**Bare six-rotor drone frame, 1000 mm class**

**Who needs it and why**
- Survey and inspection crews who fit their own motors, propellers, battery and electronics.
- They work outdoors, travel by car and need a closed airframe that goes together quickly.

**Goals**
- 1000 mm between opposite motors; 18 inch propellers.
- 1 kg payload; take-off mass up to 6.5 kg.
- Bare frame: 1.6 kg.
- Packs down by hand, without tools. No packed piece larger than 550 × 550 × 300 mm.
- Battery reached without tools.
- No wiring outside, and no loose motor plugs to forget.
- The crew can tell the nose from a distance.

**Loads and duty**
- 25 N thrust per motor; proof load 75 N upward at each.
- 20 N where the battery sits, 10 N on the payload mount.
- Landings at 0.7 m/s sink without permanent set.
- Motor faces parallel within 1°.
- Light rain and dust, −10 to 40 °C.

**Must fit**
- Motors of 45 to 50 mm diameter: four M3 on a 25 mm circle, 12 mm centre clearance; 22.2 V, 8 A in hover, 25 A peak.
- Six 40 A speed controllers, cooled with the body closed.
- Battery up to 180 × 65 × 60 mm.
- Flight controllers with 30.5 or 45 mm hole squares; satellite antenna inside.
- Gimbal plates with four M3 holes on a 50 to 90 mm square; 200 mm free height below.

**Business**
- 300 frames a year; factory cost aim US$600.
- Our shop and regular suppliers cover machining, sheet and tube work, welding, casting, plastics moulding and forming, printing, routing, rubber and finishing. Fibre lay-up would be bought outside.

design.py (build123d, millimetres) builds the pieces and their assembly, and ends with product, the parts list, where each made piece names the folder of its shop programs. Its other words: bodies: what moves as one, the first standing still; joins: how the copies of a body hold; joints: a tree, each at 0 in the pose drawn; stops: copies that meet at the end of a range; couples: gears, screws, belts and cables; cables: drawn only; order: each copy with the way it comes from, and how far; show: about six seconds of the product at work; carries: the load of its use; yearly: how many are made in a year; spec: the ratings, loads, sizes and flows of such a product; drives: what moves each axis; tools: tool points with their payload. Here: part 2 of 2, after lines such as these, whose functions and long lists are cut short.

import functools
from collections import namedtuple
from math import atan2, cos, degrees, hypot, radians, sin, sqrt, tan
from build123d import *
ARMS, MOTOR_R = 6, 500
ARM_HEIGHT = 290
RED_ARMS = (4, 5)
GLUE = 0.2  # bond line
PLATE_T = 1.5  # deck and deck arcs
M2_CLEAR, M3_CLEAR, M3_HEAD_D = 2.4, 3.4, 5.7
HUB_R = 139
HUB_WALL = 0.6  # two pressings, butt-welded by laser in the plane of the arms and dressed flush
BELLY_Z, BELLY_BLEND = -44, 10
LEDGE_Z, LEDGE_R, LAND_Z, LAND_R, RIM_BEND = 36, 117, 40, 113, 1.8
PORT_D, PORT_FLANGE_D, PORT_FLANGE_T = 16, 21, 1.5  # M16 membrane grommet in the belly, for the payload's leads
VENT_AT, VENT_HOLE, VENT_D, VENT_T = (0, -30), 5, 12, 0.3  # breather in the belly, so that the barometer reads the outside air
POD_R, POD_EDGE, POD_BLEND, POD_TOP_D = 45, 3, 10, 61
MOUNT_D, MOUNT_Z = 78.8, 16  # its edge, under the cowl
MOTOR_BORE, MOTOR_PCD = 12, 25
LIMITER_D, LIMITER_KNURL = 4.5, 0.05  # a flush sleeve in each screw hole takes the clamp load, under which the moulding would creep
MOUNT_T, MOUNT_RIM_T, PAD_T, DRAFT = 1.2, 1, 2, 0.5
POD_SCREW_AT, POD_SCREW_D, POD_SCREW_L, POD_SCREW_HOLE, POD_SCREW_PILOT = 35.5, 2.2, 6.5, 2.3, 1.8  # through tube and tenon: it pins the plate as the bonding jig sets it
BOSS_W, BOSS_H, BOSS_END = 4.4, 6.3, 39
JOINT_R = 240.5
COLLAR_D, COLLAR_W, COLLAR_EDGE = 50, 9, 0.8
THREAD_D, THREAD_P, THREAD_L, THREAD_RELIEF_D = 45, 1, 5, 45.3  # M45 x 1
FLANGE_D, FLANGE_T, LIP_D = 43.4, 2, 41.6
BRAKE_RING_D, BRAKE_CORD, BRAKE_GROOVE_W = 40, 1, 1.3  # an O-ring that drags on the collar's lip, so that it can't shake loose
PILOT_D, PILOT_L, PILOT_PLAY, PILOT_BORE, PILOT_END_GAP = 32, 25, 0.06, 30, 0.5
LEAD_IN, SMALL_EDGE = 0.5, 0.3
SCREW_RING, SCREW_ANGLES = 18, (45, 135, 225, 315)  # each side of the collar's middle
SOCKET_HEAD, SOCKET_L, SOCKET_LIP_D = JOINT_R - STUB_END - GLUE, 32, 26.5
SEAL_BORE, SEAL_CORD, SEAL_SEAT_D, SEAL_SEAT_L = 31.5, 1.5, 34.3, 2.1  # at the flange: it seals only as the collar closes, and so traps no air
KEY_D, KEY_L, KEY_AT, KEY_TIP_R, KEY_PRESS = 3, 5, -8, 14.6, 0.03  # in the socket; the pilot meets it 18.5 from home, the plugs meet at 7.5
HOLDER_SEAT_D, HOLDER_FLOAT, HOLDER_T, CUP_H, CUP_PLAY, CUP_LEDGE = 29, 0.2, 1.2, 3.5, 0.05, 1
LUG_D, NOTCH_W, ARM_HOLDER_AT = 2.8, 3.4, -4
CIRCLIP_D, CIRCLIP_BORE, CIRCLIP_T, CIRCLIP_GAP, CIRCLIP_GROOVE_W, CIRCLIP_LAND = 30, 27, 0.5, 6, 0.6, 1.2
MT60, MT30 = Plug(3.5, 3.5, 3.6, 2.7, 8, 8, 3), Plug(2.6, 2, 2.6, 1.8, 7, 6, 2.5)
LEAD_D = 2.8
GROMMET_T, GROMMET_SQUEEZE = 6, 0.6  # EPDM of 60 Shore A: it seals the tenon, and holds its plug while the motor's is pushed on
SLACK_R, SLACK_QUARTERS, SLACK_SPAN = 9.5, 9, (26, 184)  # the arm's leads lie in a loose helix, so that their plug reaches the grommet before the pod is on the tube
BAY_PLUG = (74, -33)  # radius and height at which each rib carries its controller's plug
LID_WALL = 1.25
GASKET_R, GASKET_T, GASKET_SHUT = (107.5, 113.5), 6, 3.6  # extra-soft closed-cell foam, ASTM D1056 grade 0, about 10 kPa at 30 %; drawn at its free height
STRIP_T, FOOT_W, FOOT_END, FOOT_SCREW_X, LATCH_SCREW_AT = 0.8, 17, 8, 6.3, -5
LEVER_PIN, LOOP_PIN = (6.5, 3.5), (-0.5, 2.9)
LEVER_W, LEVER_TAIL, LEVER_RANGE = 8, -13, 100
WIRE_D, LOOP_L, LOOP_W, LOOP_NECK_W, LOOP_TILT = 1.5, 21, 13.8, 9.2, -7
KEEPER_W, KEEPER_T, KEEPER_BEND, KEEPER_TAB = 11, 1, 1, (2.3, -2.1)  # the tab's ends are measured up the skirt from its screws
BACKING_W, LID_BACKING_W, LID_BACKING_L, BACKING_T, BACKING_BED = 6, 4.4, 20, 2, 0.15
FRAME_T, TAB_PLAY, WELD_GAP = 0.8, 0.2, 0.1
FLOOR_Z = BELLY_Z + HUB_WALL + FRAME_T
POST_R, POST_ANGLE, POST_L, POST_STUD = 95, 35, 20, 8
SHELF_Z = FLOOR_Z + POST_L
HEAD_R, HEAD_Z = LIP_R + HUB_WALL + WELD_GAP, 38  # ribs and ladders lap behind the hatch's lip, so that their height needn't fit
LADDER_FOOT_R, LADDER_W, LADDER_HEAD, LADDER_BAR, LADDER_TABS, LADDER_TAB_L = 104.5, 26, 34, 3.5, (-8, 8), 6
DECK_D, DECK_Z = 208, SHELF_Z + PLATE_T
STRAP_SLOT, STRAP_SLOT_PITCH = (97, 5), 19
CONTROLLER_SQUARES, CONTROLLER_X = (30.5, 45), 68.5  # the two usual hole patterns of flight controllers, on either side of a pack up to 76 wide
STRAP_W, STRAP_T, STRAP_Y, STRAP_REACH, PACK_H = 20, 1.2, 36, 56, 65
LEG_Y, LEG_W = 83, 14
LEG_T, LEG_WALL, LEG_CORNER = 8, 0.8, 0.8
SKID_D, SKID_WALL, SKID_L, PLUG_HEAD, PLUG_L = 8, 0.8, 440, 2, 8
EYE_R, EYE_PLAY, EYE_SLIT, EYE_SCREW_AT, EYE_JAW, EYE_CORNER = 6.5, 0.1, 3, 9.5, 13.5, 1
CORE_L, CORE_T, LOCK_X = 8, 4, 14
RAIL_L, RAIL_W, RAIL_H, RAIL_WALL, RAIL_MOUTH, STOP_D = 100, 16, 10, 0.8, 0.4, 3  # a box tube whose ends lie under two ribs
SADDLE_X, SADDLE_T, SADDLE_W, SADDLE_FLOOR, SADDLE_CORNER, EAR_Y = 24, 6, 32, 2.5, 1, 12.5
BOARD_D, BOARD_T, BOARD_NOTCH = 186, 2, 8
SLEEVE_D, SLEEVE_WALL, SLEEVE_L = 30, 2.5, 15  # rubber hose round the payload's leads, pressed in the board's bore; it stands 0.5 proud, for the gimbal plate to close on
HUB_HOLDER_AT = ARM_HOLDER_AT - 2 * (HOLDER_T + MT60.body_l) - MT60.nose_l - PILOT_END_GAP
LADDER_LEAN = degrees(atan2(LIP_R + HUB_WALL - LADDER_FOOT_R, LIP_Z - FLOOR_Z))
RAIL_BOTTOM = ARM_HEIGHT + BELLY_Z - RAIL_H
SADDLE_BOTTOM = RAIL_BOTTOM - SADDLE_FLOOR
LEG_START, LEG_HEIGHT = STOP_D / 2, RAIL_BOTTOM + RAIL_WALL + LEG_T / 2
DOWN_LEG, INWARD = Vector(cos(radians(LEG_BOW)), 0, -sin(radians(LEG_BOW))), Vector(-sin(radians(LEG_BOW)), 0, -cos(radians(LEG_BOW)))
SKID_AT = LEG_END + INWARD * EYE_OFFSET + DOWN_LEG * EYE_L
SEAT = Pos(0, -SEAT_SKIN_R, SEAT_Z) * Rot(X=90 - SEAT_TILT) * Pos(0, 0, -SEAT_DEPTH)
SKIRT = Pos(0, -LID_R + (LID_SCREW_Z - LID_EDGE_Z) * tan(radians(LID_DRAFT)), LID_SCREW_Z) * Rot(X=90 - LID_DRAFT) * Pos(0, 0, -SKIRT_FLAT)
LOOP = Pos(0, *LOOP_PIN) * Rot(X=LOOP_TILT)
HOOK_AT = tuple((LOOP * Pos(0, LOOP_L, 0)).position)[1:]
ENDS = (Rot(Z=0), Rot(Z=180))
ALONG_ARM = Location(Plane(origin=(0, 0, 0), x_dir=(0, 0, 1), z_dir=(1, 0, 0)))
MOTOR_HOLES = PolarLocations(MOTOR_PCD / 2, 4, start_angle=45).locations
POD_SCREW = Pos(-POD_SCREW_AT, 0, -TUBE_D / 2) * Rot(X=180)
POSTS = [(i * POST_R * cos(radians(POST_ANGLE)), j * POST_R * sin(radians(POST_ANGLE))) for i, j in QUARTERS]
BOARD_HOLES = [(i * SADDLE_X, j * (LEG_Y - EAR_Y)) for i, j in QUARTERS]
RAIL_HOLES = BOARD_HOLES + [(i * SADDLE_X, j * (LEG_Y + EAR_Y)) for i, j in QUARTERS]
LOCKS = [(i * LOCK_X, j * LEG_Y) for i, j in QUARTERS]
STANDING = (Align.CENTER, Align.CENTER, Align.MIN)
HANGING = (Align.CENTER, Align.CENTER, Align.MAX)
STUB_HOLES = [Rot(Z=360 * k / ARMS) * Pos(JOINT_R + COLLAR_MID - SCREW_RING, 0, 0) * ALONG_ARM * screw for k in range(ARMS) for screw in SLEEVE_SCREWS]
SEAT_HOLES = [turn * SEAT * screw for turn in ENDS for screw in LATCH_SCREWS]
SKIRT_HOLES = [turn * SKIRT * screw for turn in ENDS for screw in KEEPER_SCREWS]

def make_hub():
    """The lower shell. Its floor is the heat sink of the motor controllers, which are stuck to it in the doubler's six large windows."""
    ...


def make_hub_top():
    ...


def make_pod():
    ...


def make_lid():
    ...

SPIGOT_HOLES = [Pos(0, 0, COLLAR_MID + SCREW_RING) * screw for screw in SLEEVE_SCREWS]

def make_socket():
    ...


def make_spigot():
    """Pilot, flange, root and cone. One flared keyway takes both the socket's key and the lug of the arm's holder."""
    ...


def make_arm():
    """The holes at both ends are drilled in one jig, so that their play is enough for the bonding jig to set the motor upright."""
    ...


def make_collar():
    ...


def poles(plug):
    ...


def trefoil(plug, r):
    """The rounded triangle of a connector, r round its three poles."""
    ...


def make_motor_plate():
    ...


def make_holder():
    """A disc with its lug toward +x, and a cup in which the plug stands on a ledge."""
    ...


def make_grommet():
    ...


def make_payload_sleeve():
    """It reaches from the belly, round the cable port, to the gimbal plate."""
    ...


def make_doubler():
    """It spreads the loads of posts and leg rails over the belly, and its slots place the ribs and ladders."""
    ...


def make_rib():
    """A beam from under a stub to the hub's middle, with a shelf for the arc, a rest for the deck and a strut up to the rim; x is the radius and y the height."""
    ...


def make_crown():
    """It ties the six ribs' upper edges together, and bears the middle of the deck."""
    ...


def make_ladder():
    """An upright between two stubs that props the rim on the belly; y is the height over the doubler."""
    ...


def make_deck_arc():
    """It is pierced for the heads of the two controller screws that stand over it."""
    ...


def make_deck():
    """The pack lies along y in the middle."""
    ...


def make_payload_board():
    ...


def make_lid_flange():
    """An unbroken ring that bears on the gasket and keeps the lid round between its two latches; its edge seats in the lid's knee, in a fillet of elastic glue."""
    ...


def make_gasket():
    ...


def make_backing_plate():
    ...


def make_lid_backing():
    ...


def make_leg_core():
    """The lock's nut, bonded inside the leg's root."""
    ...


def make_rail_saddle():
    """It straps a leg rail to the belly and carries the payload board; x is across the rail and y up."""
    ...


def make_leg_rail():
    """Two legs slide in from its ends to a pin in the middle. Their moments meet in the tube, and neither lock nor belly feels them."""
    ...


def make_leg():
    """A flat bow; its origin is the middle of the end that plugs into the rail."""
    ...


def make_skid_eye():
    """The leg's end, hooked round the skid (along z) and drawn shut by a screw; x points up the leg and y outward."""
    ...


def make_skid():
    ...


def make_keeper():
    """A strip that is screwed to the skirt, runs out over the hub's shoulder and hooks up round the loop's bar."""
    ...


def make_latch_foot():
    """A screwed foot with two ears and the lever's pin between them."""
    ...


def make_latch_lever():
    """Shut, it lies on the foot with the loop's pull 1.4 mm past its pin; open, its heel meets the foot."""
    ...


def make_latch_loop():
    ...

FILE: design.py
# ---------------------------------------------------------------- other bought parts

def connector_body(plug, length):
    """A housing from z = 0 down to -length, with three solder cups behind it."""
    outline = trefoil(plug, plug.body_r)
    with BuildPart(mode=Mode.PRIVATE) as body:
        extrude(outline, amount=length, dir=(0, 0, -1))
        with Locations([(x, y, -length) for x, y in poles(plug)]):
            Cylinder(max(plug.pole_d, LEAD_D) / 2, plug.cup_l, align=HANGING)
    return body.part


def keyed(plug, r):
    """The mating outline: one lobe is flattened, so that it goes in one way only."""
    outline = trefoil(plug, r)
    with BuildSketch(mode=Mode.PRIVATE) as key:
        add(outline)
        with Locations((plug.pole_r + r - plug.nose_r / 5, 0)):
            Rectangle(r, 4 * r, align=(Align.MIN, Align.CENTER), mode=Mode.SUBTRACT)
    return key.sketch


@functools.cache
def make_female_connector(plug):
    body, nose = connector_body(plug, plug.body_l), keyed(plug, plug.nose_r)
    with BuildPart() as female:
        add(body)
        extrude(nose, amount=plug.nose_l, dir=(0, 0, 1))
        chamfer(female.faces().sort_by(Axis.Z)[-1].edges(), plug.nose_r / 6)
        with Locations(poles(plug)):
            Cylinder(plug.pole_d / 2, plug.nose_l, align=STANDING, mode=Mode.SUBTRACT)
    return female.part


@functools.cache
def make_male_connector(plug):
    body, shroud = connector_body(plug, plug.body_l + plug.nose_l), keyed(plug, plug.nose_r + 0.15)
    with BuildPart() as male:
        add(body)
        extrude(shroud, amount=plug.nose_l, dir=(0, 0, -1), mode=Mode.SUBTRACT)
        with Locations([(x, y, -plug.nose_l) for x, y in poles(plug)]):
            Cylinder(plug.pole_d / 2, plug.nose_l - 1, align=STANDING)
    return male.part


@functools.cache
def make_screw(d, length, head_d, head_h, key):
    """A button or pan head screw with its recess."""
    with BuildPart() as screw:
        with BuildSketch(Plane.XZ):
            with BuildLine():
                Polyline((head_d * 0.24, head_h), (0, head_h), (0, -length), (d * 0.4, -length), (d / 2, d * 0.1 - length), (d / 2, 0), (head_d / 2, 0), (head_d / 2, head_h * 0.2))
                RadiusArc((head_d / 2, head_h * 0.2), (head_d * 0.24, head_h), -head_d / 2)
            make_face()
        revolve(axis=Axis.Z)
        with BuildSketch(Plane.XY.offset(head_h)):
            if key:
                RegularPolygon(key / 2, 6, major_radius=False)
            else:
                Rectangle(d * 0.9, d / 4)
                Rectangle(d / 4, d * 0.9)
        extrude(amount=-head_h * 0.6, mode=Mode.SUBTRACT)
    return screw.part


def make_m3_screw(length):
    return make_screw(3, length, M3_HEAD_D, 1.65, 2)


def make_m2_screw(length):
    return make_screw(2, length, 4, 1.6, None)


@functools.cache
def make_pod_screw():
    return make_screw(POD_SCREW_D, POD_SCREW_L, 4.2, 1.8, None)


THUMB_NECK_D, THUMB_NECK_L, THUMB_D, THUMB_T, THUMB_SCREW_L = 6, 5, 12, 2.5, 6  # DIN 464 and DIN 466, M3


@functools.cache
def make_thumb_head(screw):
    """A knurled thumb screw, or the nut of the same shape."""
    with BuildPart() as thumb:
        Cylinder(THUMB_NECK_D / 2, THUMB_NECK_L, align=STANDING)
        with Locations((0, 0, THUMB_NECK_L)):
            Cylinder(THUMB_D / 2, THUMB_T, align=STANDING)
            with PolarLocations(THUMB_D / 2 + 0.2, 20):
                Cylinder(0.5, THUMB_T, align=STANDING, mode=Mode.SUBTRACT)
        if screw:
            Cylinder(3 / 2, THUMB_SCREW_L, align=HANGING)
        else:
            Cylinder(3 / 2, THUMB_NECK_L + THUMB_T, align=STANDING, mode=Mode.SUBTRACT)
    return thumb.part


@functools.cache
def make_post():
    with BuildPart() as post:
        with BuildSketch():
            RegularPolygon(5.5 / 2, 6, major_radius=False)
        extrude(amount=POST_L)
        Cylinder(3 / 2, POST_L + POST_STUD, align=STANDING)
        Cylinder(3 / 2, POST_STUD, align=STANDING, mode=Mode.SUBTRACT)
    return post.part


@functools.cache
def make_pin(d, length):
    with BuildPart() as pin:
        Cylinder(d / 2, length, align=STANDING)
        chamfer(pin.edges().filter_by(GeomType.CIRCLE), d / 10)
    return pin.part


@functools.cache
def make_plate_sleeve():
    """A compression limiter, drawn over its knurl."""
    with BuildPart() as sleeve:
        Cylinder((LIMITER_D + LIMITER_KNURL) / 2, PAD_T, align=HANGING)
        Cylinder(M3_CLEAR / 2, PAD_T, align=HANGING, mode=Mode.SUBTRACT)
    return sleeve.part


@functools.cache
def make_o_ring(bore, cord):
    with BuildPart() as ring:
        Torus((bore + cord) / 2, cord / 2)
    return ring.part


@functools.cache
def make_holder_ring():
    with BuildPart() as ring:
        with BuildSketch():
            Circle(CIRCLIP_D / 2)
            Circle(CIRCLIP_BORE / 2, mode=Mode.SUBTRACT)
            Rectangle(CIRCLIP_D, CIRCLIP_GAP, align=(Align.MIN, Align.CENTER), mode=Mode.SUBTRACT)
        extrude(amount=CIRCLIP_T)
    return ring.part


@functools.cache
def make_cable_port():
    """A blind grommet with a flange on each side of the skin; its membrane is pricked for the leads, and grips them."""
    with BuildPart() as port:
        with Locations((0, 0, HUB_WALL / 2)):
            Cylinder(PORT_FLANGE_D / 2, HUB_WALL + 2 * PORT_FLANGE_T)
        fillet(port.edges().filter_by(GeomType.CIRCLE), 1)
        Cylinder(PORT_FLANGE_D / 2, HUB_WALL, align=STANDING, mode=Mode.SUBTRACT)
        Cylinder(PORT_D / 2, HUB_WALL, align=STANDING)
        with Locations((0, 0, HUB_WALL - PORT_FLANGE_T)):
            Cylinder(PORT_D / 2 - PORT_FLANGE_T, 2 * PORT_FLANGE_T, align=STANDING, mode=Mode.SUBTRACT)
    return port.part


@functools.cache
def make_vent():
    with BuildPart() as vent:
        Cylinder(VENT_D / 2, VENT_T, align=STANDING)
    return vent.part


@functools.cache
def make_skid_plug():
    with BuildPart() as plug:
        Cylinder(SKID_D / 2, PLUG_HEAD, align=STANDING)
        Cylinder(SKID_D / 2 - SKID_WALL - GLUE / 4, PLUG_L, align=HANGING)
        chamfer([plug.faces().sort_by(Axis.Z)[k].edge() for k in (0, -1)], LEAD_IN)
    return plug.part


@functools.cache
def make_strap():
    """Hook-and-loop tape through the deck's outer strap slots, closed as round a six-cell 10 Ah pack, with its tail lapped on top."""
    span, height = 3 * STRAP_SLOT_PITCH - STRAP_SLOT[1], PLATE_T + PACK_H
    with BuildPart() as strap:
        with BuildSketch(Plane.XZ):
            with Locations((0, height / 2)):
                RectangleRounded(span + 2 * STRAP_T, height + 2 * STRAP_T, STRAP_T)
                Rectangle(span, height, mode=Mode.SUBTRACT)
            with Locations((0, height + STRAP_T)):
                Rectangle(span - 2, STRAP_T, align=(Align.CENTER, Align.MIN))
        extrude(amount=STRAP_W / 2, both=True)
    return strap.part


# ---------------------------------------------------------------- places

CENTRE, FLIP = Pos(0, 0, ARM_HEIGHT), Rot(X=180)
SPOKES = [CENTRE * Rot(Z=360 * k / ARMS) for k in range(ARMS)]
TUBES = [spoke * Pos(JOINT_R, 0, 0) * ALONG_ARM for spoke in SPOKES]
JOINTS = [tube * Rot(Z=-90 * (k % 2)) for k, tube in enumerate(TUBES)]  # every second coupling is a quarter turn round, so that an arm of the wrong hand can't stand upright
PODS = [spoke * Pos(MOTOR_R, 0, 0) for spoke in SPOKES]
NECKS = [pod * Pos(-BOSS_END - GROMMET_T, 0, 0) * ALONG_ARM for pod in PODS]
HUB_HOLDERS = [joint * Pos(0, 0, HUB_HOLDER_AT) * Rot(Z=180) for joint in JOINTS]
ARM_HOLDERS = [joint * Pos(0, 0, ARM_HOLDER_AT) * FLIP for joint in JOINTS]
HUB_PLUGS = [holder * Pos(0, 0, HOLDER_T + MT60.body_l) * Rot(Z=-90) for holder in HUB_HOLDERS]
ARM_PLUGS = [holder * Pos(0, 0, HOLDER_T + MT60.body_l + MT60.nose_l) * Rot(Z=-90) for holder in ARM_HOLDERS]
POD_PLUGS = [neck * Pos(0, 0, MT30.body_l) for neck in NECKS]
BAY_PLUGS = [spoke * Pos(BAY_PLUG[0], -MT30.nose_l - 2, BAY_PLUG[1]) * Rot(Z=-90) * ALONG_ARM for spoke in SPOKES]
SEATS, SKIRTS = ([CENTRE * turn * flat for turn in ENDS] for flat in (SEAT, SKIRT))
LEGS = [turn * Pos(0, side * LEG_Y, 0) for turn in ENDS for side in (1, -1)]
EYES = [leg * Location(Plane(origin=SKID_AT, x_dir=-DOWN_LEG, z_dir=DOWN_LEG.cross(INWARD))) for leg in LEGS]
SKIDS = [turn * Pos(SKID_AT) * Rot(X=90) for turn in ENDS]

if __name__ == "__main__":
    assembly = Compound(children=[
        CENTRE * make_hub(),  # Hub-1
        CENTRE * make_hub_top(),  # Hub top-1
        CENTRE * Pos(0, 0, FLOOR_Z - FRAME_T) * make_doubler(),  # Floor doubler-1
        *[spoke * Pos(0, FRAME_T / 2, 0) * Rot(X=90) * make_rib() for spoke in SPOKES],  # Rib
        CENTRE * Pos(0, 0, DECK_Z - FRAME_T) * make_crown(),  # Rib crown-1
        *[spoke * Pos(0, -LADDER_FOOT_R, FLOOR_Z) * Rot(X=90 + LADDER_LEAN) * make_ladder() for spoke in SPOKES],  # Ladder bracket
        CENTRE * Pos(0, 0, BELLY_Z) * make_cable_port(),  # Cable port-1
        CENTRE * Pos(*VENT_AT, BELLY_Z + HUB_WALL) * make_vent(),  # Vent-1
        *[CENTRE * turn * Pos(0, 0, SHELF_Z) * make_deck_arc() for turn in ENDS],  # Deck arc
        *[CENTRE * Pos(x, y, FLOOR_Z) * make_post() for x, y in POSTS],  # Deck post
        *[CENTRE * Pos(x, y, BELLY_Z) * FLIP * make_m3_screw(8) for x, y in POSTS],  # Post screw
        CENTRE * Pos(0, 0, DECK_Z) * make_deck(),  # Deck-1
        *[CENTRE * Pos(x, y, DECK_Z + PLATE_T) * make_thumb_head(False) for x, y in POSTS],  # Deck nut
        *[CENTRE * turn * Pos(0, STRAP_Y, DECK_Z) * make_strap() for turn in ENDS],  # Battery strap
        *[joint * make_socket() for joint in JOINTS],  # Hub socket
        *[joint * Pos(KEY_TIP_R, 0, KEY_AT) * Rot(Y=90) * make_pin(KEY_D, KEY_L) for joint in JOINTS],  # Key pin
        *[CENTRE * hole * make_m3_screw(4) for hole in STUB_HOLES],  # Stub screw
        *[holder * make_holder() for holder in HUB_HOLDERS + ARM_HOLDERS],  # Connector holder
        *[holder * Pos(0, 0, HOLDER_T + CIRCLIP_GROOVE_W - CIRCLIP_T) * make_holder_ring() for holder in HUB_HOLDERS + ARM_HOLDERS],  # Holder ring
        *[plug * make_female_connector(MT60) for plug in HUB_PLUGS],  # Hub connector
        *[plug * make_male_connector(MT30) for plug in BAY_PLUGS],  # Controller connector
        *[tube * make_arm() for tube in TUBES],  # Arm
        *[pod * make_motor_plate() for pod in PODS],  # Motor plate
        *[pod * Pos(0, 0, MOUNT_Z) * hole * make_plate_sleeve() for pod in PODS for hole in MOTOR_HOLES],  # Plate sleeve
        *[pod * POD_SCREW * make_pod_screw() for pod in PODS],  # Pod screw
        *[pod * make_pod() for pod in PODS],  # Pod
        *[joint * make_spigot() for joint in JOINTS],  # Arm spigot
        *[joint * Pos(0, 0, -SEAL_SEAT_L / 2) * make_o_ring(SEAL_BORE, SEAL_CORD) for joint in JOINTS],  # O-ring
        *[joint * Pos(0, 0, FLANGE_T + BRAKE_GROOVE_W / 2) * make_o_ring(BRAKE_RING_D, BRAKE_CORD) for joint in JOINTS],  # Collar O-ring
        *[joint * hole * make_m3_screw(8) for joint in JOINTS for hole in SPIGOT_HOLES],  # Arm screw
        *[plug * make_male_connector(MT60) for plug in ARM_PLUGS],  # Arm connector
        *[neck * make_grommet() for neck in NECKS],  # Grommet
        *[plug * make_female_connector(MT30) for plug in POD_PLUGS],  # Motor connector
        *[JOINTS[k] * make_collar() for k in range(ARMS) if k not in RED_ARMS],  # Black collar
        *[JOINTS[k] * make_collar() for k in RED_ARMS],  # Red collar
        CENTRE * Pos(0, 0, LAND_Z) * make_gasket(),  # Lid gasket-1
        CENTRE * make_lid(),  # Lid-1
        CENTRE * Pos(0, 0, LAND_Z + GASKET_SHUT) * make_lid_flange(),  # Lid flange-1
        *[seat * Pos(0, LATCH_SCREW_AT, -HUB_WALL - GLUE / 2 - BACKING_T) * make_backing_plate() for seat in SEATS],  # Backing plate
        *[seat * make_latch_foot() for seat in SEATS],  # Latch foot
        *[seat * make_latch_lever() for seat in SEATS],  # Latch lever
        *[seat * LOOP * make_latch_loop() for seat in SEATS],  # Latch loop
        *[skirt * make_keeper() for skirt in SKIRTS],  # Keeper
        *[CENTRE * hole * Pos(0, 0, STRIP_T) * make_m2_screw(4) for hole in SEAT_HOLES],  # Latch screw
        *[CENTRE * hole * Pos(0, 0, KEEPER_T) * make_m2_screw(5) for hole in SKIRT_HOLES],  # Lid screw
        *[skirt * Pos(0, 0, -LID_WALL - BACKING_BED - BACKING_T) * make_lid_backing() for skirt in SKIRTS],  # Lid backing
        *[turn * Pos(0, LEG_Y, RAIL_BOTTOM + RAIL_H / 2) * make_leg_rail() for turn in ENDS],  # Leg rail
        *[turn * Pos(0, LEG_Y, RAIL_BOTTOM) * make_pin(STOP_D, RAIL_H) for turn in ENDS],  # Leg stop
        *[leg * Pos(SADDLE_X - SADDLE_T / 2, 0, SADDLE_BOTTOM) * Location(Plane.YZ) * make_rail_saddle() for leg in LEGS],  # Rail saddle
        *[CENTRE * Pos(x, y, FLOOR_Z) * make_m3_screw(8) for x, y in RAIL_HOLES],  # Rail screw
        Pos(0, 0, SADDLE_BOTTOM - BOARD_T) * make_payload_board(),  # Payload board-1
        CENTRE * Pos(0, 0, BELLY_Z - SLEEVE_L) * make_payload_sleeve(),  # Payload sleeve-1
        *[Pos(x, y, SADDLE_BOTTOM - BOARD_T) * FLIP * make_m3_screw(6) for x, y in BOARD_HOLES],  # Board screw
        *[leg * Pos(LEG_START, 0, LEG_HEIGHT) * make_leg() for leg in LEGS],  # Leg
        *[leg * Pos(LOCK_X, 0, LEG_HEIGHT - LEG_T / 2 + LEG_WALL) * make_leg_core() for leg in LEGS],  # Leg core
        *[Pos(x, y, RAIL_BOTTOM) * FLIP * make_thumb_head(True) for x, y in LOCKS],  # Leg lock
        *[eye * make_skid_eye() for eye in EYES],  # Skid eye
        *[eye * Pos(EYE_SCREW_AT, -EYE_R, 0) * Rot(X=90) * make_m3_screw(12) for eye in EYES],  # Clamp screw
        *[skid * make_skid() for skid in SKIDS],  # Skid
        *[skid * end * Pos(0, 0, SKID_L / 2 - PLUG_HEAD) * make_skid_plug() for skid in SKIDS for end in (Rot(X=0), FLIP)],  # Skid plug
    ])


# ---------------------------------------------------------------- the product

def point(place, *local):
    return [round(v, 3) for v in (place * Pos(*(local or (0, 0, 0)))).position]


def way(place, *local):
    return [round(v, 5) for v in ((place * Pos(*local)).position - place.position).normalized()]


def slack(body, joint, pole, quarters):
    """The way of one lead through an arm's tube, a quarter turn from point to point."""
    start, end = SLACK_SPAN
    rise = (end - start) / quarters
    places = [joint * Pos(0, 0, start + rise * k) * Rot(Z=120 * pole + 180 + 90 * k) for k in range(quarters + 1)]
    return [[body, point(place, SLACK_R, 0, 0), way(place, 0, SLACK_R * radians(90), rise)] for place in places]


def copies(name, count, group=0):
    """The names of count copies: the first such run, or a later one."""
    return [f"{name}-{group * count + n + 1}" for n in range(count)]


def put(names, come_from=None, travel=30, **more):
    step = {"put": [names] if isinstance(names, str) else names, **more}
    return {**step, "from": come_from, "travel": travel} if come_from else step


def screwed(names, places):
    return [put(name, way(place, 0, 0, 1), 15) for name, place in zip(names, places)]


def made(folder, material, finish, **more):
    return {"folder": folder, "material": material, "finish": finish, **more}


def thread(male, d, pitch, start, end):
    return {"male": male, "d": d, "pitch": pitch, "from": [0, 0, start], "to": [0, 0, end]}


UP, DOWN = [0, 0, 1], [0, 0, -1]
ALUMINIUM, STRONG_ALUMINIUM, SHEET_ALUMINIUM, STAINLESS = "aluminium 6061-T6", "aluminium 7075-T6", "aluminium 5052-H32", "stainless steel 304"
LAMINATE, BLACK = "phenolic laminate", "#151517 paint"
COLLARS = [f"Red collar-{RED_ARMS.index(k) + 1}" if k in RED_ARMS else f"Black collar-{k + 1}" for k in range(ARMS)]
COLLAR_THREAD = [thread(False, THREAD_D, THREAD_P, -THREAD_L, 0)]
LATCH = {"bought": "stainless over-centre draw latch 15 x 35 with wire loop", "material": STAINLESS, "finish": "stainless steel"}
CONNECTOR = {"material": "PA6", "finish": "yellow plastic"}
COLLAR_OFF = 360 * (THREAD_L / THREAD_P + 0.5)
COLLAR_FREE = SCREW_RING - (COLLAR_W + M3_HEAD_D) / 2  # off its thread, the collar stays on the arm behind the heads of the Arm screws
LOOP_CLEAR, LID_OFF = 180, 60  # the loop thrown back, and the lid lifted clear
LATCHES = ("latch", "rear latch")
PROOF_LOAD = 75  # newtons at each motor: three times its thrust
ARM_OUT, GEAR_OUT, LOCK_OFF = PILOT_L + 15, RAIL_L / 2, 360 * THUMB_SCREW_L / 0.5
SWING_AT, SWING, SWING_PATH = (-46, 0, -7), 45, ((10, 0, -12), (20, 0, -50))  # the motor plate goes into its pod from below, tenon first

pieces = {
    "Hub": made("hub", SHEET_ALUMINIUM, BLACK),
    "Hub top": made("hub_top", SHEET_ALUMINIUM, BLACK),
    "Floor doubler": made("doubler", SHEET_ALUMINIUM, BLACK),
    "Rib": made("rib", SHEET_ALUMINIUM, BLACK),
    "Rib crown": made("crown", SHEET_ALUMINIUM, BLACK),
    "Ladder bracket": made("ladder", SHEET_ALUMINIUM, BLACK),
    "Arm": made("arm", STRONG_ALUMINIUM, BLACK),
    "Pod": made("pod", "PC", BLACK),
    "Motor plate": made("motor_plate", "PBT-GF30", "black plastic"),
    "Lid": made("lid", "PC", "#f2f4f3 paint"),
    "Hub socket": made("socket", ALUMINIUM, "black anodised", threads=[thread(True, THREAD_D, THREAD_P, 0, -SOCKET_HEAD)]),
    "Arm spigot": made("spigot", ALUMINIUM, "black anodised"),
    "Black collar": made("collar", ALUMINIUM, "black anodised", threads=COLLAR_THREAD),
    "Red collar": made("collar", ALUMINIUM, "#c4142c anodised", threads=COLLAR_THREAD),
    "Connector holder": made("holder", "PC", "black plastic"),
    "Grommet": made("grommet", "rubber EPDM", "black rubber"),
    "Deck arc": made("deck_arc", LAMINATE, "#2b2c30 plastic"),
    "Deck": made("deck", LAMINATE, "#2b2c30 plastic"),
    "Payload board": made("payload_board", LAMINATE, "black plastic"),
    "Payload sleeve": made("payload_sleeve", "rubber EPDM", "black rubber"),
    "Lid flange": made("lid_flange", SHEET_ALUMINIUM, "aluminium"),
    "Lid gasket": made("gasket", "foam", "black foam"),
    "Keeper": made("keeper", STAINLESS, "stainless steel"),
    "Backing plate": made("backing_plate", STAINLESS, "stainless steel"),

    "Lid backing": made("lid_backing", STAINLESS, "stainless steel"),
    "Leg rail": made("leg_rail", STRONG_ALUMINIUM, "black anodised"),
    "Rail saddle": made("rail_saddle", ALUMINIUM, "black anodised"),
    "Leg": made("leg", STRONG_ALUMINIUM, BLACK),
    "Leg core": made("leg_core", ALUMINIUM, "aluminium"),
    "Skid eye": made("skid_eye", ALUMINIUM, "black anodised"),
    "Skid": made("skid", STRONG_ALUMINIUM, BLACK),
    "Latch foot": LATCH, "Latch lever": LATCH, "Latch loop": {**LATCH, "flexible": True},
    "Hub connector": {**CONNECTOR, "bought": "Amass MT60-F three-pole connector 30 A, 60 A peak", "grams": 2.6},
    "Arm connector": {**CONNECTOR, "bought": "Amass MT60-M three-pole connector 30 A, 60 A peak", "grams": 2.6},
    "Motor connector": {**CONNECTOR, "bought": "Amass MT30-F three-pole connector 15 A, 30 A peak", "grams": 1.2},
    "Controller connector": {**CONNECTOR, "bought": "Amass MT30-M three-pole connector 15 A, 30 A peak", "grams": 1.2},
    "O-ring": {"bought": f"ORING {SEAL_BORE}x{SEAL_CORD}", "material": "rubber NBR"},
    "Collar O-ring": {"bought": f"ORING {BRAKE_RING_D}x{BRAKE_CORD}", "material": "rubber NBR"},
    "Key pin": {"bought": f"ISO2338 {KEY_D}x{KEY_L}", "material": STAINLESS},
    "Leg stop": {"bought": f"ISO2338 {STOP_D}x{RAIL_H}", "material": STAINLESS},
    "Plate sleeve": {"bought": f"knurled compression limiter for M3, {LIMITER_D} x {PAD_T}, aluminium", "material": ALUMINIUM, "finish": "black anodised"},
    "Holder ring": {"bought": f"light-duty single-turn snap ring for a {HOLDER_SEAT_D} mm bore", "material": "stainless spring steel 301", "finish": "stainless steel", "flexible": True},
    "Cable port": {"bought": "M16 blind membrane cable grommet for thin sheet", "material": "rubber EPDM", "finish": "black rubber"},
    "Vent": {"bought": "self-adhesive membrane vent 12 mm, on a polyester carrier", "material": "PET", "finish": "white plastic"},
    **{name: {"bought": size, "material": STAINLESS, "finish": finish} for name, size, finish in (
        ("Stub screw", "ISO7380 M3x4", "blackened steel"), ("Arm screw", "ISO7380 M3x8", "blackened steel"), ("Clamp screw", "ISO7380 M3x12", "blackened steel"),
        ("Post screw", "ISO7380 M3x8", "stainless steel"), ("Rail screw", "ISO7380 M3x8", "stainless steel"), ("Board screw", "ISO7380 M3x6", "stainless steel"),
        ("Latch screw", "ISO7045 M2x4", "stainless steel"), ("Lid screw", "ISO7045 M2x5", "stainless steel"), ("Pod screw", f"TAPPING {POD_SCREW_D}x{POD_SCREW_L}", "stainless steel"))},
    "Leg lock": {"bought": f"knurled thumb screw DIN 464 M3x{THUMB_SCREW_L} with nylon locking patch", "material": STAINLESS, "finish": "stainless steel", "threads": [thread(True, 3, 0.5, 0, -THUMB_SCREW_L)]},
    "Deck nut": {"bought": "knurled thumb nut DIN 466 M3, aluminium", "material": ALUMINIUM, "finish": "aluminium", "threads": [thread(False, 3, 0.5, 0, THUMB_NECK_L + THUMB_T)]},
    "Deck post": {"bought": "hexagon spacer M3x20, male-female, aluminium, with nylon locking patch on the stud", "material": ALUMINIUM, "finish": "aluminium",
                  "threads": [thread(False, 3, 0.5, 0, POST_STUD), thread(True, 3, 0.5, POST_L + POST_STUD, POST_L)]},
    "Skid plug": {"bought": "rubber end plug for 8 mm tube", "material": "rubber EPDM", "finish": "black rubber"},
    "Battery strap": {"bought": "hook-and-loop battery strap 20 x 400", "material": "fabric", "finish": "black fabric"},
}

bodies = {"frame": ["Hub-1"], "lid": ["Lid-1", "Lid flange-1", *copies("Keeper", 2), *copies("Lid screw", 4), *copies("Lid backing", 2)]}
# All welds are laser seams with ER5356 filler wire, which bridges gaps to 0.3 and keeps the 5052 from cracking. The shell is painted after welding, with its bond faces and the floor's windows masked.
joins = [["Hub top-1", "Hub-1", "weld"], ["Floor doubler-1", "Hub-1", "weld"]]
joins += [[rib, other, "weld"] for rib in copies("Rib", ARMS) for other in ("Hub-1", "Floor doubler-1", "Rib crown-1", "Hub top-1")]
joins += [[ladder, other, "weld"] for ladder in copies("Ladder bracket", ARMS) for other in ("Floor doubler-1", "Hub top-1")]
joins += [["Lid gasket-1", "Hub top-1", "glue"], ["Lid flange-1", "Lid-1", "glue"], ["Vent-1", "Hub-1", "glue"], ["Cable port-1", "Hub-1", "snap"], ["Payload sleeve-1", "Payload board-1", "press"]]
joins += [[plate, "Hub top-1", "glue"] for plate in copies("Backing plate", 2)]
joins += [[plate, "Lid-1", "glue"] for plate in copies("Lid backing", 2)]
joins += [[pin, rail, "press"] for pin, rail in zip(copies("Leg stop", 2), copies("Leg rail", 2))]
joins += [[f"Rail saddle-{n}", f"Leg rail-{rail}", "glue"] for n, rail in enumerate((1, 2, 2, 1), 1)]
joins += [[strap, "Deck-1", "tie"] for strap in copies("Battery strap", 2)]  # threaded through the slots and closed on itself
# The motor faces are parallel within 1 degree. Two bonding jigs set them, each within 0.1 degree; Stub, Arm and Pod screws are tightened, and the epoxy cures, in the jig:
# the sockets on a six-spoke jig, whose keyed plugs hold their bores level and their keys upright, or sideways on every second spoke; tube and motor plate in one that holds the motor's face true to the spigot's pilot and keyway.
# Stub and Arm screws go in with the wet epoxy, and the other fixed screws with a sealing thread locker that PC bears, so that none lets water by; they are listed as plain threads
joints = [{"name": "lid", "type": "slide", "on": "frame", "moves": "lid", "at": point(CENTRE, 0, 0, LAND_Z), "axis": UP, "range": [0, LID_OFF], "comes_out": True,
           "after": {**{latch: LEVER_RANGE for latch in LATCHES}, **{f"{latch} loop": LOOP_CLEAR for latch in LATCHES}}, "holds_by": "hand"}]
stops, couples, cables, hub_steps, arm_steps, gear_steps = [], [], [], [], [], []

for n, (latch, seat) in enumerate(zip(LATCHES, SEATS), 1):
    bodies[f"{latch} lever"], bodies[f"{latch} loop"] = [f"Latch lever-{n}"], [f"Latch loop-{n}"]
    joints += [
        {"name": latch, "type": "hinge", "on": "frame", "moves": f"{latch} lever", "at": point(seat, 0, *LEVER_PIN), "axis": way(seat, -1, 0, 0), "range": [0, LEVER_RANGE],
         "holds_by": [f"Latch loop-{n}", f"Keeper-{n}"]},
        {"name": f"{latch} loop", "type": "hinge", "on": f"{latch} lever", "moves": f"{latch} loop", "at": point(seat, 0, *LOOP_PIN), "axis": way(seat, 1, 0, 0), "slack": True},
    ]
    stops += [{"joint": latch, "at": angle, "between": [f"Latch lever-{n}", f"Latch foot-{n}"]} for angle in (0, LEVER_RANGE)]

# The frame has no supply, board or drive of its own. The buyer's six-cell pack (22.2 V) feeds six 40 A controllers on the floor of the lower bay.
# Each motor's three phases (22.2 V, 8 A hovering, 25 A peak; 16 AWG silicone) run from its Controller connector on the rib to the Hub connector,
# cross the coupling to the Arm connector, and end at the Motor connector in the motor plate's tenon. The payload's leads leave by the Cable port.
for k, (spoke, joint) in enumerate(zip(SPOKES, JOINTS)):
    n, out, inward = k + 1, way(spoke, 1, 0, 0), way(spoke, -1, 0, 0)
    arm, pod, plate, spigot, socket, rib = (f"{name}-{n}" for name in ("Arm", "Pod", "Motor plate", "Arm spigot", "Hub socket", "Rib"))
    holder, ring, arm_holder, arm_ring = (f"{name}-{number}" for number in (n, ARMS + n) for name in ("Connector holder", "Holder ring"))
    sleeves = copies("Plate sleeve", len(MOTOR_HOLES), k)
    bodies[f"arm {n}"] = [arm, pod, plate, *sleeves, spigot, arm_holder, arm_ring, *copies("Arm screw", 4, k),
                          *[f"{name}-{n}" for name in ("Pod screw", "O-ring", "Collar O-ring", "Arm connector", "Grommet", "Motor connector")]]
    bodies[f"collar {n}"] = [COLLARS[k]]
    joins += [[a, b, "glue"] for a, b in (
        (socket, "Hub-1"), (socket, "Hub top-1"), (f"Hub connector-{n}", holder), (f"Controller connector-{n}", rib), (f"Deck arc-{1 if out[0] > 0 else 2}", rib),
        (spigot, arm), (plate, arm), (pod, arm), (pod, plate), (f"Arm connector-{n}", arm_holder))]
    joins += [[f"Key pin-{n}", socket, "press"], [f"Grommet-{n}", plate, "press"], [f"Motor connector-{n}", f"Grommet-{n}", "press"]]
    joins += [[sleeve, plate, "press"] for sleeve in sleeves]
    joints += [
        {"name": f"arm {n}", "type": "slide", "on": "frame", "moves": f"arm {n}", "at": point(joint), "axis": out, "range": [0, ARM_OUT], "comes_out": True,
         "after": {f"collar {n}.turn": COLLAR_OFF}, "holds_by": [spigot, COLLARS[k]]},
        {"name": f"collar {n}", "type": "turn-slide", "on": f"arm {n}", "moves": f"collar {n}", "at": point(joint), "axis": out,
         "range": {"slide": [0, COLLAR_FREE], "turn": [0, 360 * COLLAR_FREE / THREAD_P]}},
    ]
    couples.append({"follows": f"collar {n}.slide", "drive": f"collar {n}.turn", "ratio": THREAD_P / 360, "between": [COLLARS[k], socket]})
    for pole, ((side, down), (up, across), colour) in enumerate(zip(poles(MT60), poles(MT30), ("red", "yellow", "black"))):
        cables.append({"d": LEAD_D, "finish": f"{colour} rubber", "through": [
            [f"arm {n}", point(ARM_PLUGS[k], side, -down, -MT60.body_l - MT60.nose_l - MT60.cup_l), out], *slack(f"arm {n}", joint, pole, SLACK_QUARTERS + k % 2),  # one quarter more makes up for a turned coupling
            [f"arm {n}", point(POD_PLUGS[k], up, across, -MT30.body_l - MT30.cup_l), out]]})
        cables.append({"d": LEAD_D, "finish": f"{colour} rubber", "through": [
            ["frame", point(HUB_PLUGS[k], side, down, -MT60.body_l - MT60.cup_l), inward],
            ["frame", point(spoke, HUB_R + 15, 7 - side, -down - 2), way(spoke, -1, 0.2, -0.1)],
            ["frame", point(spoke, HEAD_R + 11 + down * 0.6, 18 - side, SHELF_Z + 2 - down * 0.8), way(spoke, -0.7, 0.3, -0.65)],
            ["frame", point(spoke, POST_R - 3, 25 - across, BAY_PLUG[1] + up), inward],
            ["frame", point(BAY_PLUGS[k], up, -across, -MT30.body_l - MT30.nose_l - MT30.cup_l), way(spoke, 0, -1, 0)]]})
    # Each harness is soldered on the bench and threaded through its holder's window; the order puts its two plugs in one by one
    hub_steps += [
        put(f"Controller connector-{n}", way(spoke, 0, -1, 0), 15),
        {"group": f"socket {n}", "steps": [put(socket), put(f"Key pin-{n}", way(joint, 1, 0, 0), 15)]}, put(f"@socket {n}", out, 40),
        *screwed(copies("Stub screw", 4, k), [CENTRE * hole for hole in STUB_HOLES[4 * k:4 * k + 4]]),
        put(holder, out, 40), put(f"Hub connector-{n}", out, 45), put(ring, out, 40),
    ]
    arm_steps += [
        {"group": f"arm {n}", "steps": [
            put(spigot), put(f"O-ring-{n}", inward, 30), put(f"Collar O-ring-{n}", out, 45), put(COLLARS[k], out, 55), put(arm, out, 50),
            *screwed(copies("Arm screw", 4, k), [joint * hole for hole in SPIGOT_HOLES]),
            put(arm_holder, inward, 25), put(f"Arm connector-{n}", inward, 30), put(arm_ring, inward, 25),
            {"group": f"pod {n}", "steps": [
                put(pod), {"group": f"plate {n}", "steps": [put(plate), put(sleeves, UP, 10)]},
                put(f"@plate {n}", turn={"at": point(PODS[k], *SWING_AT), "axis": way(spoke, 0, 1, 0), "angle": SWING}, path=[point(Rot(Z=360 * k / ARMS), *move) for move in SWING_PATH]),
                put(f"Grommet-{n}", inward, 25), put(f"Motor connector-{n}", inward, 35)]},
            put(f"@pod {n}", out, 35), put(f"Pod screw-{n}", DOWN, 30)]},
        put(f"@arm {n}", out, 40),
    ]

for k, name in enumerate(("right gear", "left gear")):
    legs, cores, eyes, locks, plugs = (copies(piece, 2, k) for piece in ("Leg", "Leg core", "Skid eye", "Leg lock", "Skid plug"))
    skid, out = f"Skid-{k + 1}", way(ENDS[k], 1, 0, 0)
    bodies[name] = [*legs, *cores, *eyes, skid, *plugs, *copies("Clamp screw", 2, k)]
    joins += [[a, b, "glue"] for a, b in (*zip(cores, legs), *zip(eyes, legs), *zip(plugs, (skid, skid)))] + [[eye, skid, "clamp"] for eye in eyes]
    for lock, (x, y) in zip(locks, LOCKS[2 * k:]):
        bodies[lock.lower()] = [lock]
        joints.append({"name": lock.lower(), "type": "screw", "on": name, "moves": lock.lower(), "at": [x, y, LEG_HEIGHT], "axis": DOWN, "pitch": 0.5, "range": [0, LOCK_OFF], "comes_out": True})
    joints.append({"name": name, "type": "slide", "on": "frame", "moves": name, "at": point(LEGS[2 * k], SADDLE_X, 0, LEG_HEIGHT), "axis": out, "range": [0, GEAR_OUT], "comes_out": True, "lifted": True,
                   "after": {lock.lower(): LOCK_OFF for lock in locks}, "holds_by": [f"Leg rail-{k + 1}", locks[0]]})
    gear_steps += [
        {"group": name, "steps": [
            put(skid), *[put(eye, way(ENDS[k], 0, side, 0), SKID_L / 2) for eye, side in zip(eyes, (1, -1))],
            *[put(leg, way(ENDS[k], *-DOWN_LEG), 20) for leg in legs], put(cores, way(ENDS[k], -1, 0, 0), LOCK_X + CORE_L),
            *screwed(copies("Clamp screw", 2, k), [eye * Rot(X=90) for eye in EYES[2 * k:]]),
            *[put(plug, way(SKIDS[k], 0, 0, side), 15) for plug, side in zip(plugs, (1, -1))]]},
        put(f"@{name}", out, 60), put(locks, DOWN, 20),
    ]

order = [
    put("Hub-1"), put("Floor doubler-1", UP, 60), put(copies("Rib", ARMS), UP, 60), put("Rib crown-1", UP, 70), put(copies("Ladder bracket", ARMS), UP, 60), put("Hub top-1", UP, 60),
    put("Cable port-1", DOWN, 15), put("Vent-1", UP, 100),
    *[put(plate, path=[[v * 8 for v in way(seat, 0, 0, -1)], [v * 30 for v in way(seat, 1, 0, 0)], [v * 40 for v in way(turn, 0, 1, 0)], [0, 0, 80]])
      for plate, seat, turn in zip(copies("Backing plate", 2), SEATS, ENDS)],
    *hub_steps,
    *[step for n, saddles in ((1, (1, 4)), (2, (2, 3))) for step in (
        {"group": f"rail {n}", "steps": [put(f"Leg rail-{n}"), put(f"Leg stop-{n}", UP, 15), put([f"Rail saddle-{m}" for m in saddles], DOWN, 15)]}, put(f"@rail {n}", DOWN))],
    put(copies("Rail screw", 8), UP, 100), put(copies("Deck post", 4), UP, 100), put(copies("Post screw", 4), DOWN),
    put("Payload board-1", DOWN), put(copies("Board screw", 4), DOWN), put("Payload sleeve-1", DOWN), *gear_steps,
    put(copies("Deck arc", 2), UP, 80),
    {"group": "deck", "steps": [put("Deck-1"), put(copies("Battery strap", 2), in_place="threaded")]}, put("@deck", UP, 80), put(copies("Deck nut", 4), UP, 80),
    put("Lid gasket-1", UP),
    {"group": "lid", "steps": [
        put("Lid-1"), put("Lid flange-1", DOWN), *[put(plate, way(skirt, 0, -1, -1), 15) for plate, skirt in zip(copies("Lid backing", 2), SKIRTS)],
        *screwed(copies("Keeper", 2), SKIRTS), *screwed(copies("Lid screw", 4), SKIRT_HOLES)]},
    put("@lid", UP, 40),
    *[put([f"Latch {part}-{n}" for part in ("foot", "lever", "loop")], path=[[v * 3 for v in way(seat, 0, 1, 0.4)], [v * 20 for v in way(seat, 0, 0.5, 1)]]) for n, seat in enumerate(SEATS, 1)],
    *screwed(copies("Latch screw", 4), SEAT_HOLES), *arm_steps,
]


def latches_at(angle):
    """Both levers at that angle, with each loop's bar in its keeper's hook, or lifted out of it once it is slack."""
    reach = Vector(HOOK_AT) - Vector(LEVER_PIN) - (Vector(LOOP_PIN) - Vector(LEVER_PIN)).rotate(Axis.Z, -angle)
    loop = round(angle + degrees(atan2(reach.Y, reach.X)) - LOOP_TILT + max(angle - 30, 0) / 7, 1)
    return {**{latch: angle for latch in LATCHES}, **{f"{latch} loop": loop for latch in LATCHES}}


each_arm = lambda name, value: {name.format(k + 1): value for k in range(ARMS)}
product = {
    "name": "Enclosed hexacopter airframe, 1000 mm",
    "yearly": 300,
    "pieces": pieces, "bodies": bodies, "joins": joins, "joints": joints, "stops": stops, "couples": couples, "cables": cables, "order": order,
    "drives": [],  # the frame is sold without motors
    "tools": [{"on": "Payload board-1", "at": [0, 0, SADDLE_BOTTOM - BOARD_T], "payload_kg": 1}],
    "carries": [{"on": ["Payload board-1"], "newtons": 10}, {"on": ["Deck-1"], "newtons": 20}],
    "show": [
        {"move": each_arm("collar {}.turn", COLLAR_OFF), "seconds": 0.8}, {"move": each_arm("arm {}", ARM_OUT), "seconds": 0.6},
        {"move": each_arm("arm {}", 0), "seconds": 0.6}, {"move": each_arm("collar {}.turn", 0), "seconds": 0.8},
        *[{"move": latches_at(angle), "seconds": 0.15} for angle in (15, 30, 70, LEVER_RANGE)], {"move": {f"{latch} loop": LOOP_CLEAR for latch in LATCHES}, "seconds": 0.25},
        {"move": {"lid": LID_OFF}, "seconds": 1}, {"move": {"lid": 0}, "seconds": 1},
        *[{"move": latches_at(angle), "seconds": 0.15} for angle in (LEVER_RANGE, 70, 30, 15, 0)],
    ],
    "spec": {"size": [2 * (MOTOR_R + POD_R), 2 * (MOTOR_R * sin(radians(60)) + POD_R), None], "grams": 1600,
             "mates": [["Motor plate-1", f"PCD {MOTOR_PCD}"], *[["Deck-1", f"holes {square}"] for square in CONTROLLER_SQUARES]],
             "loads": [{"on": plate, "newtons": PROOF_LOAD, "way": UP} for plate in copies("Motor plate", ARMS)]},
}
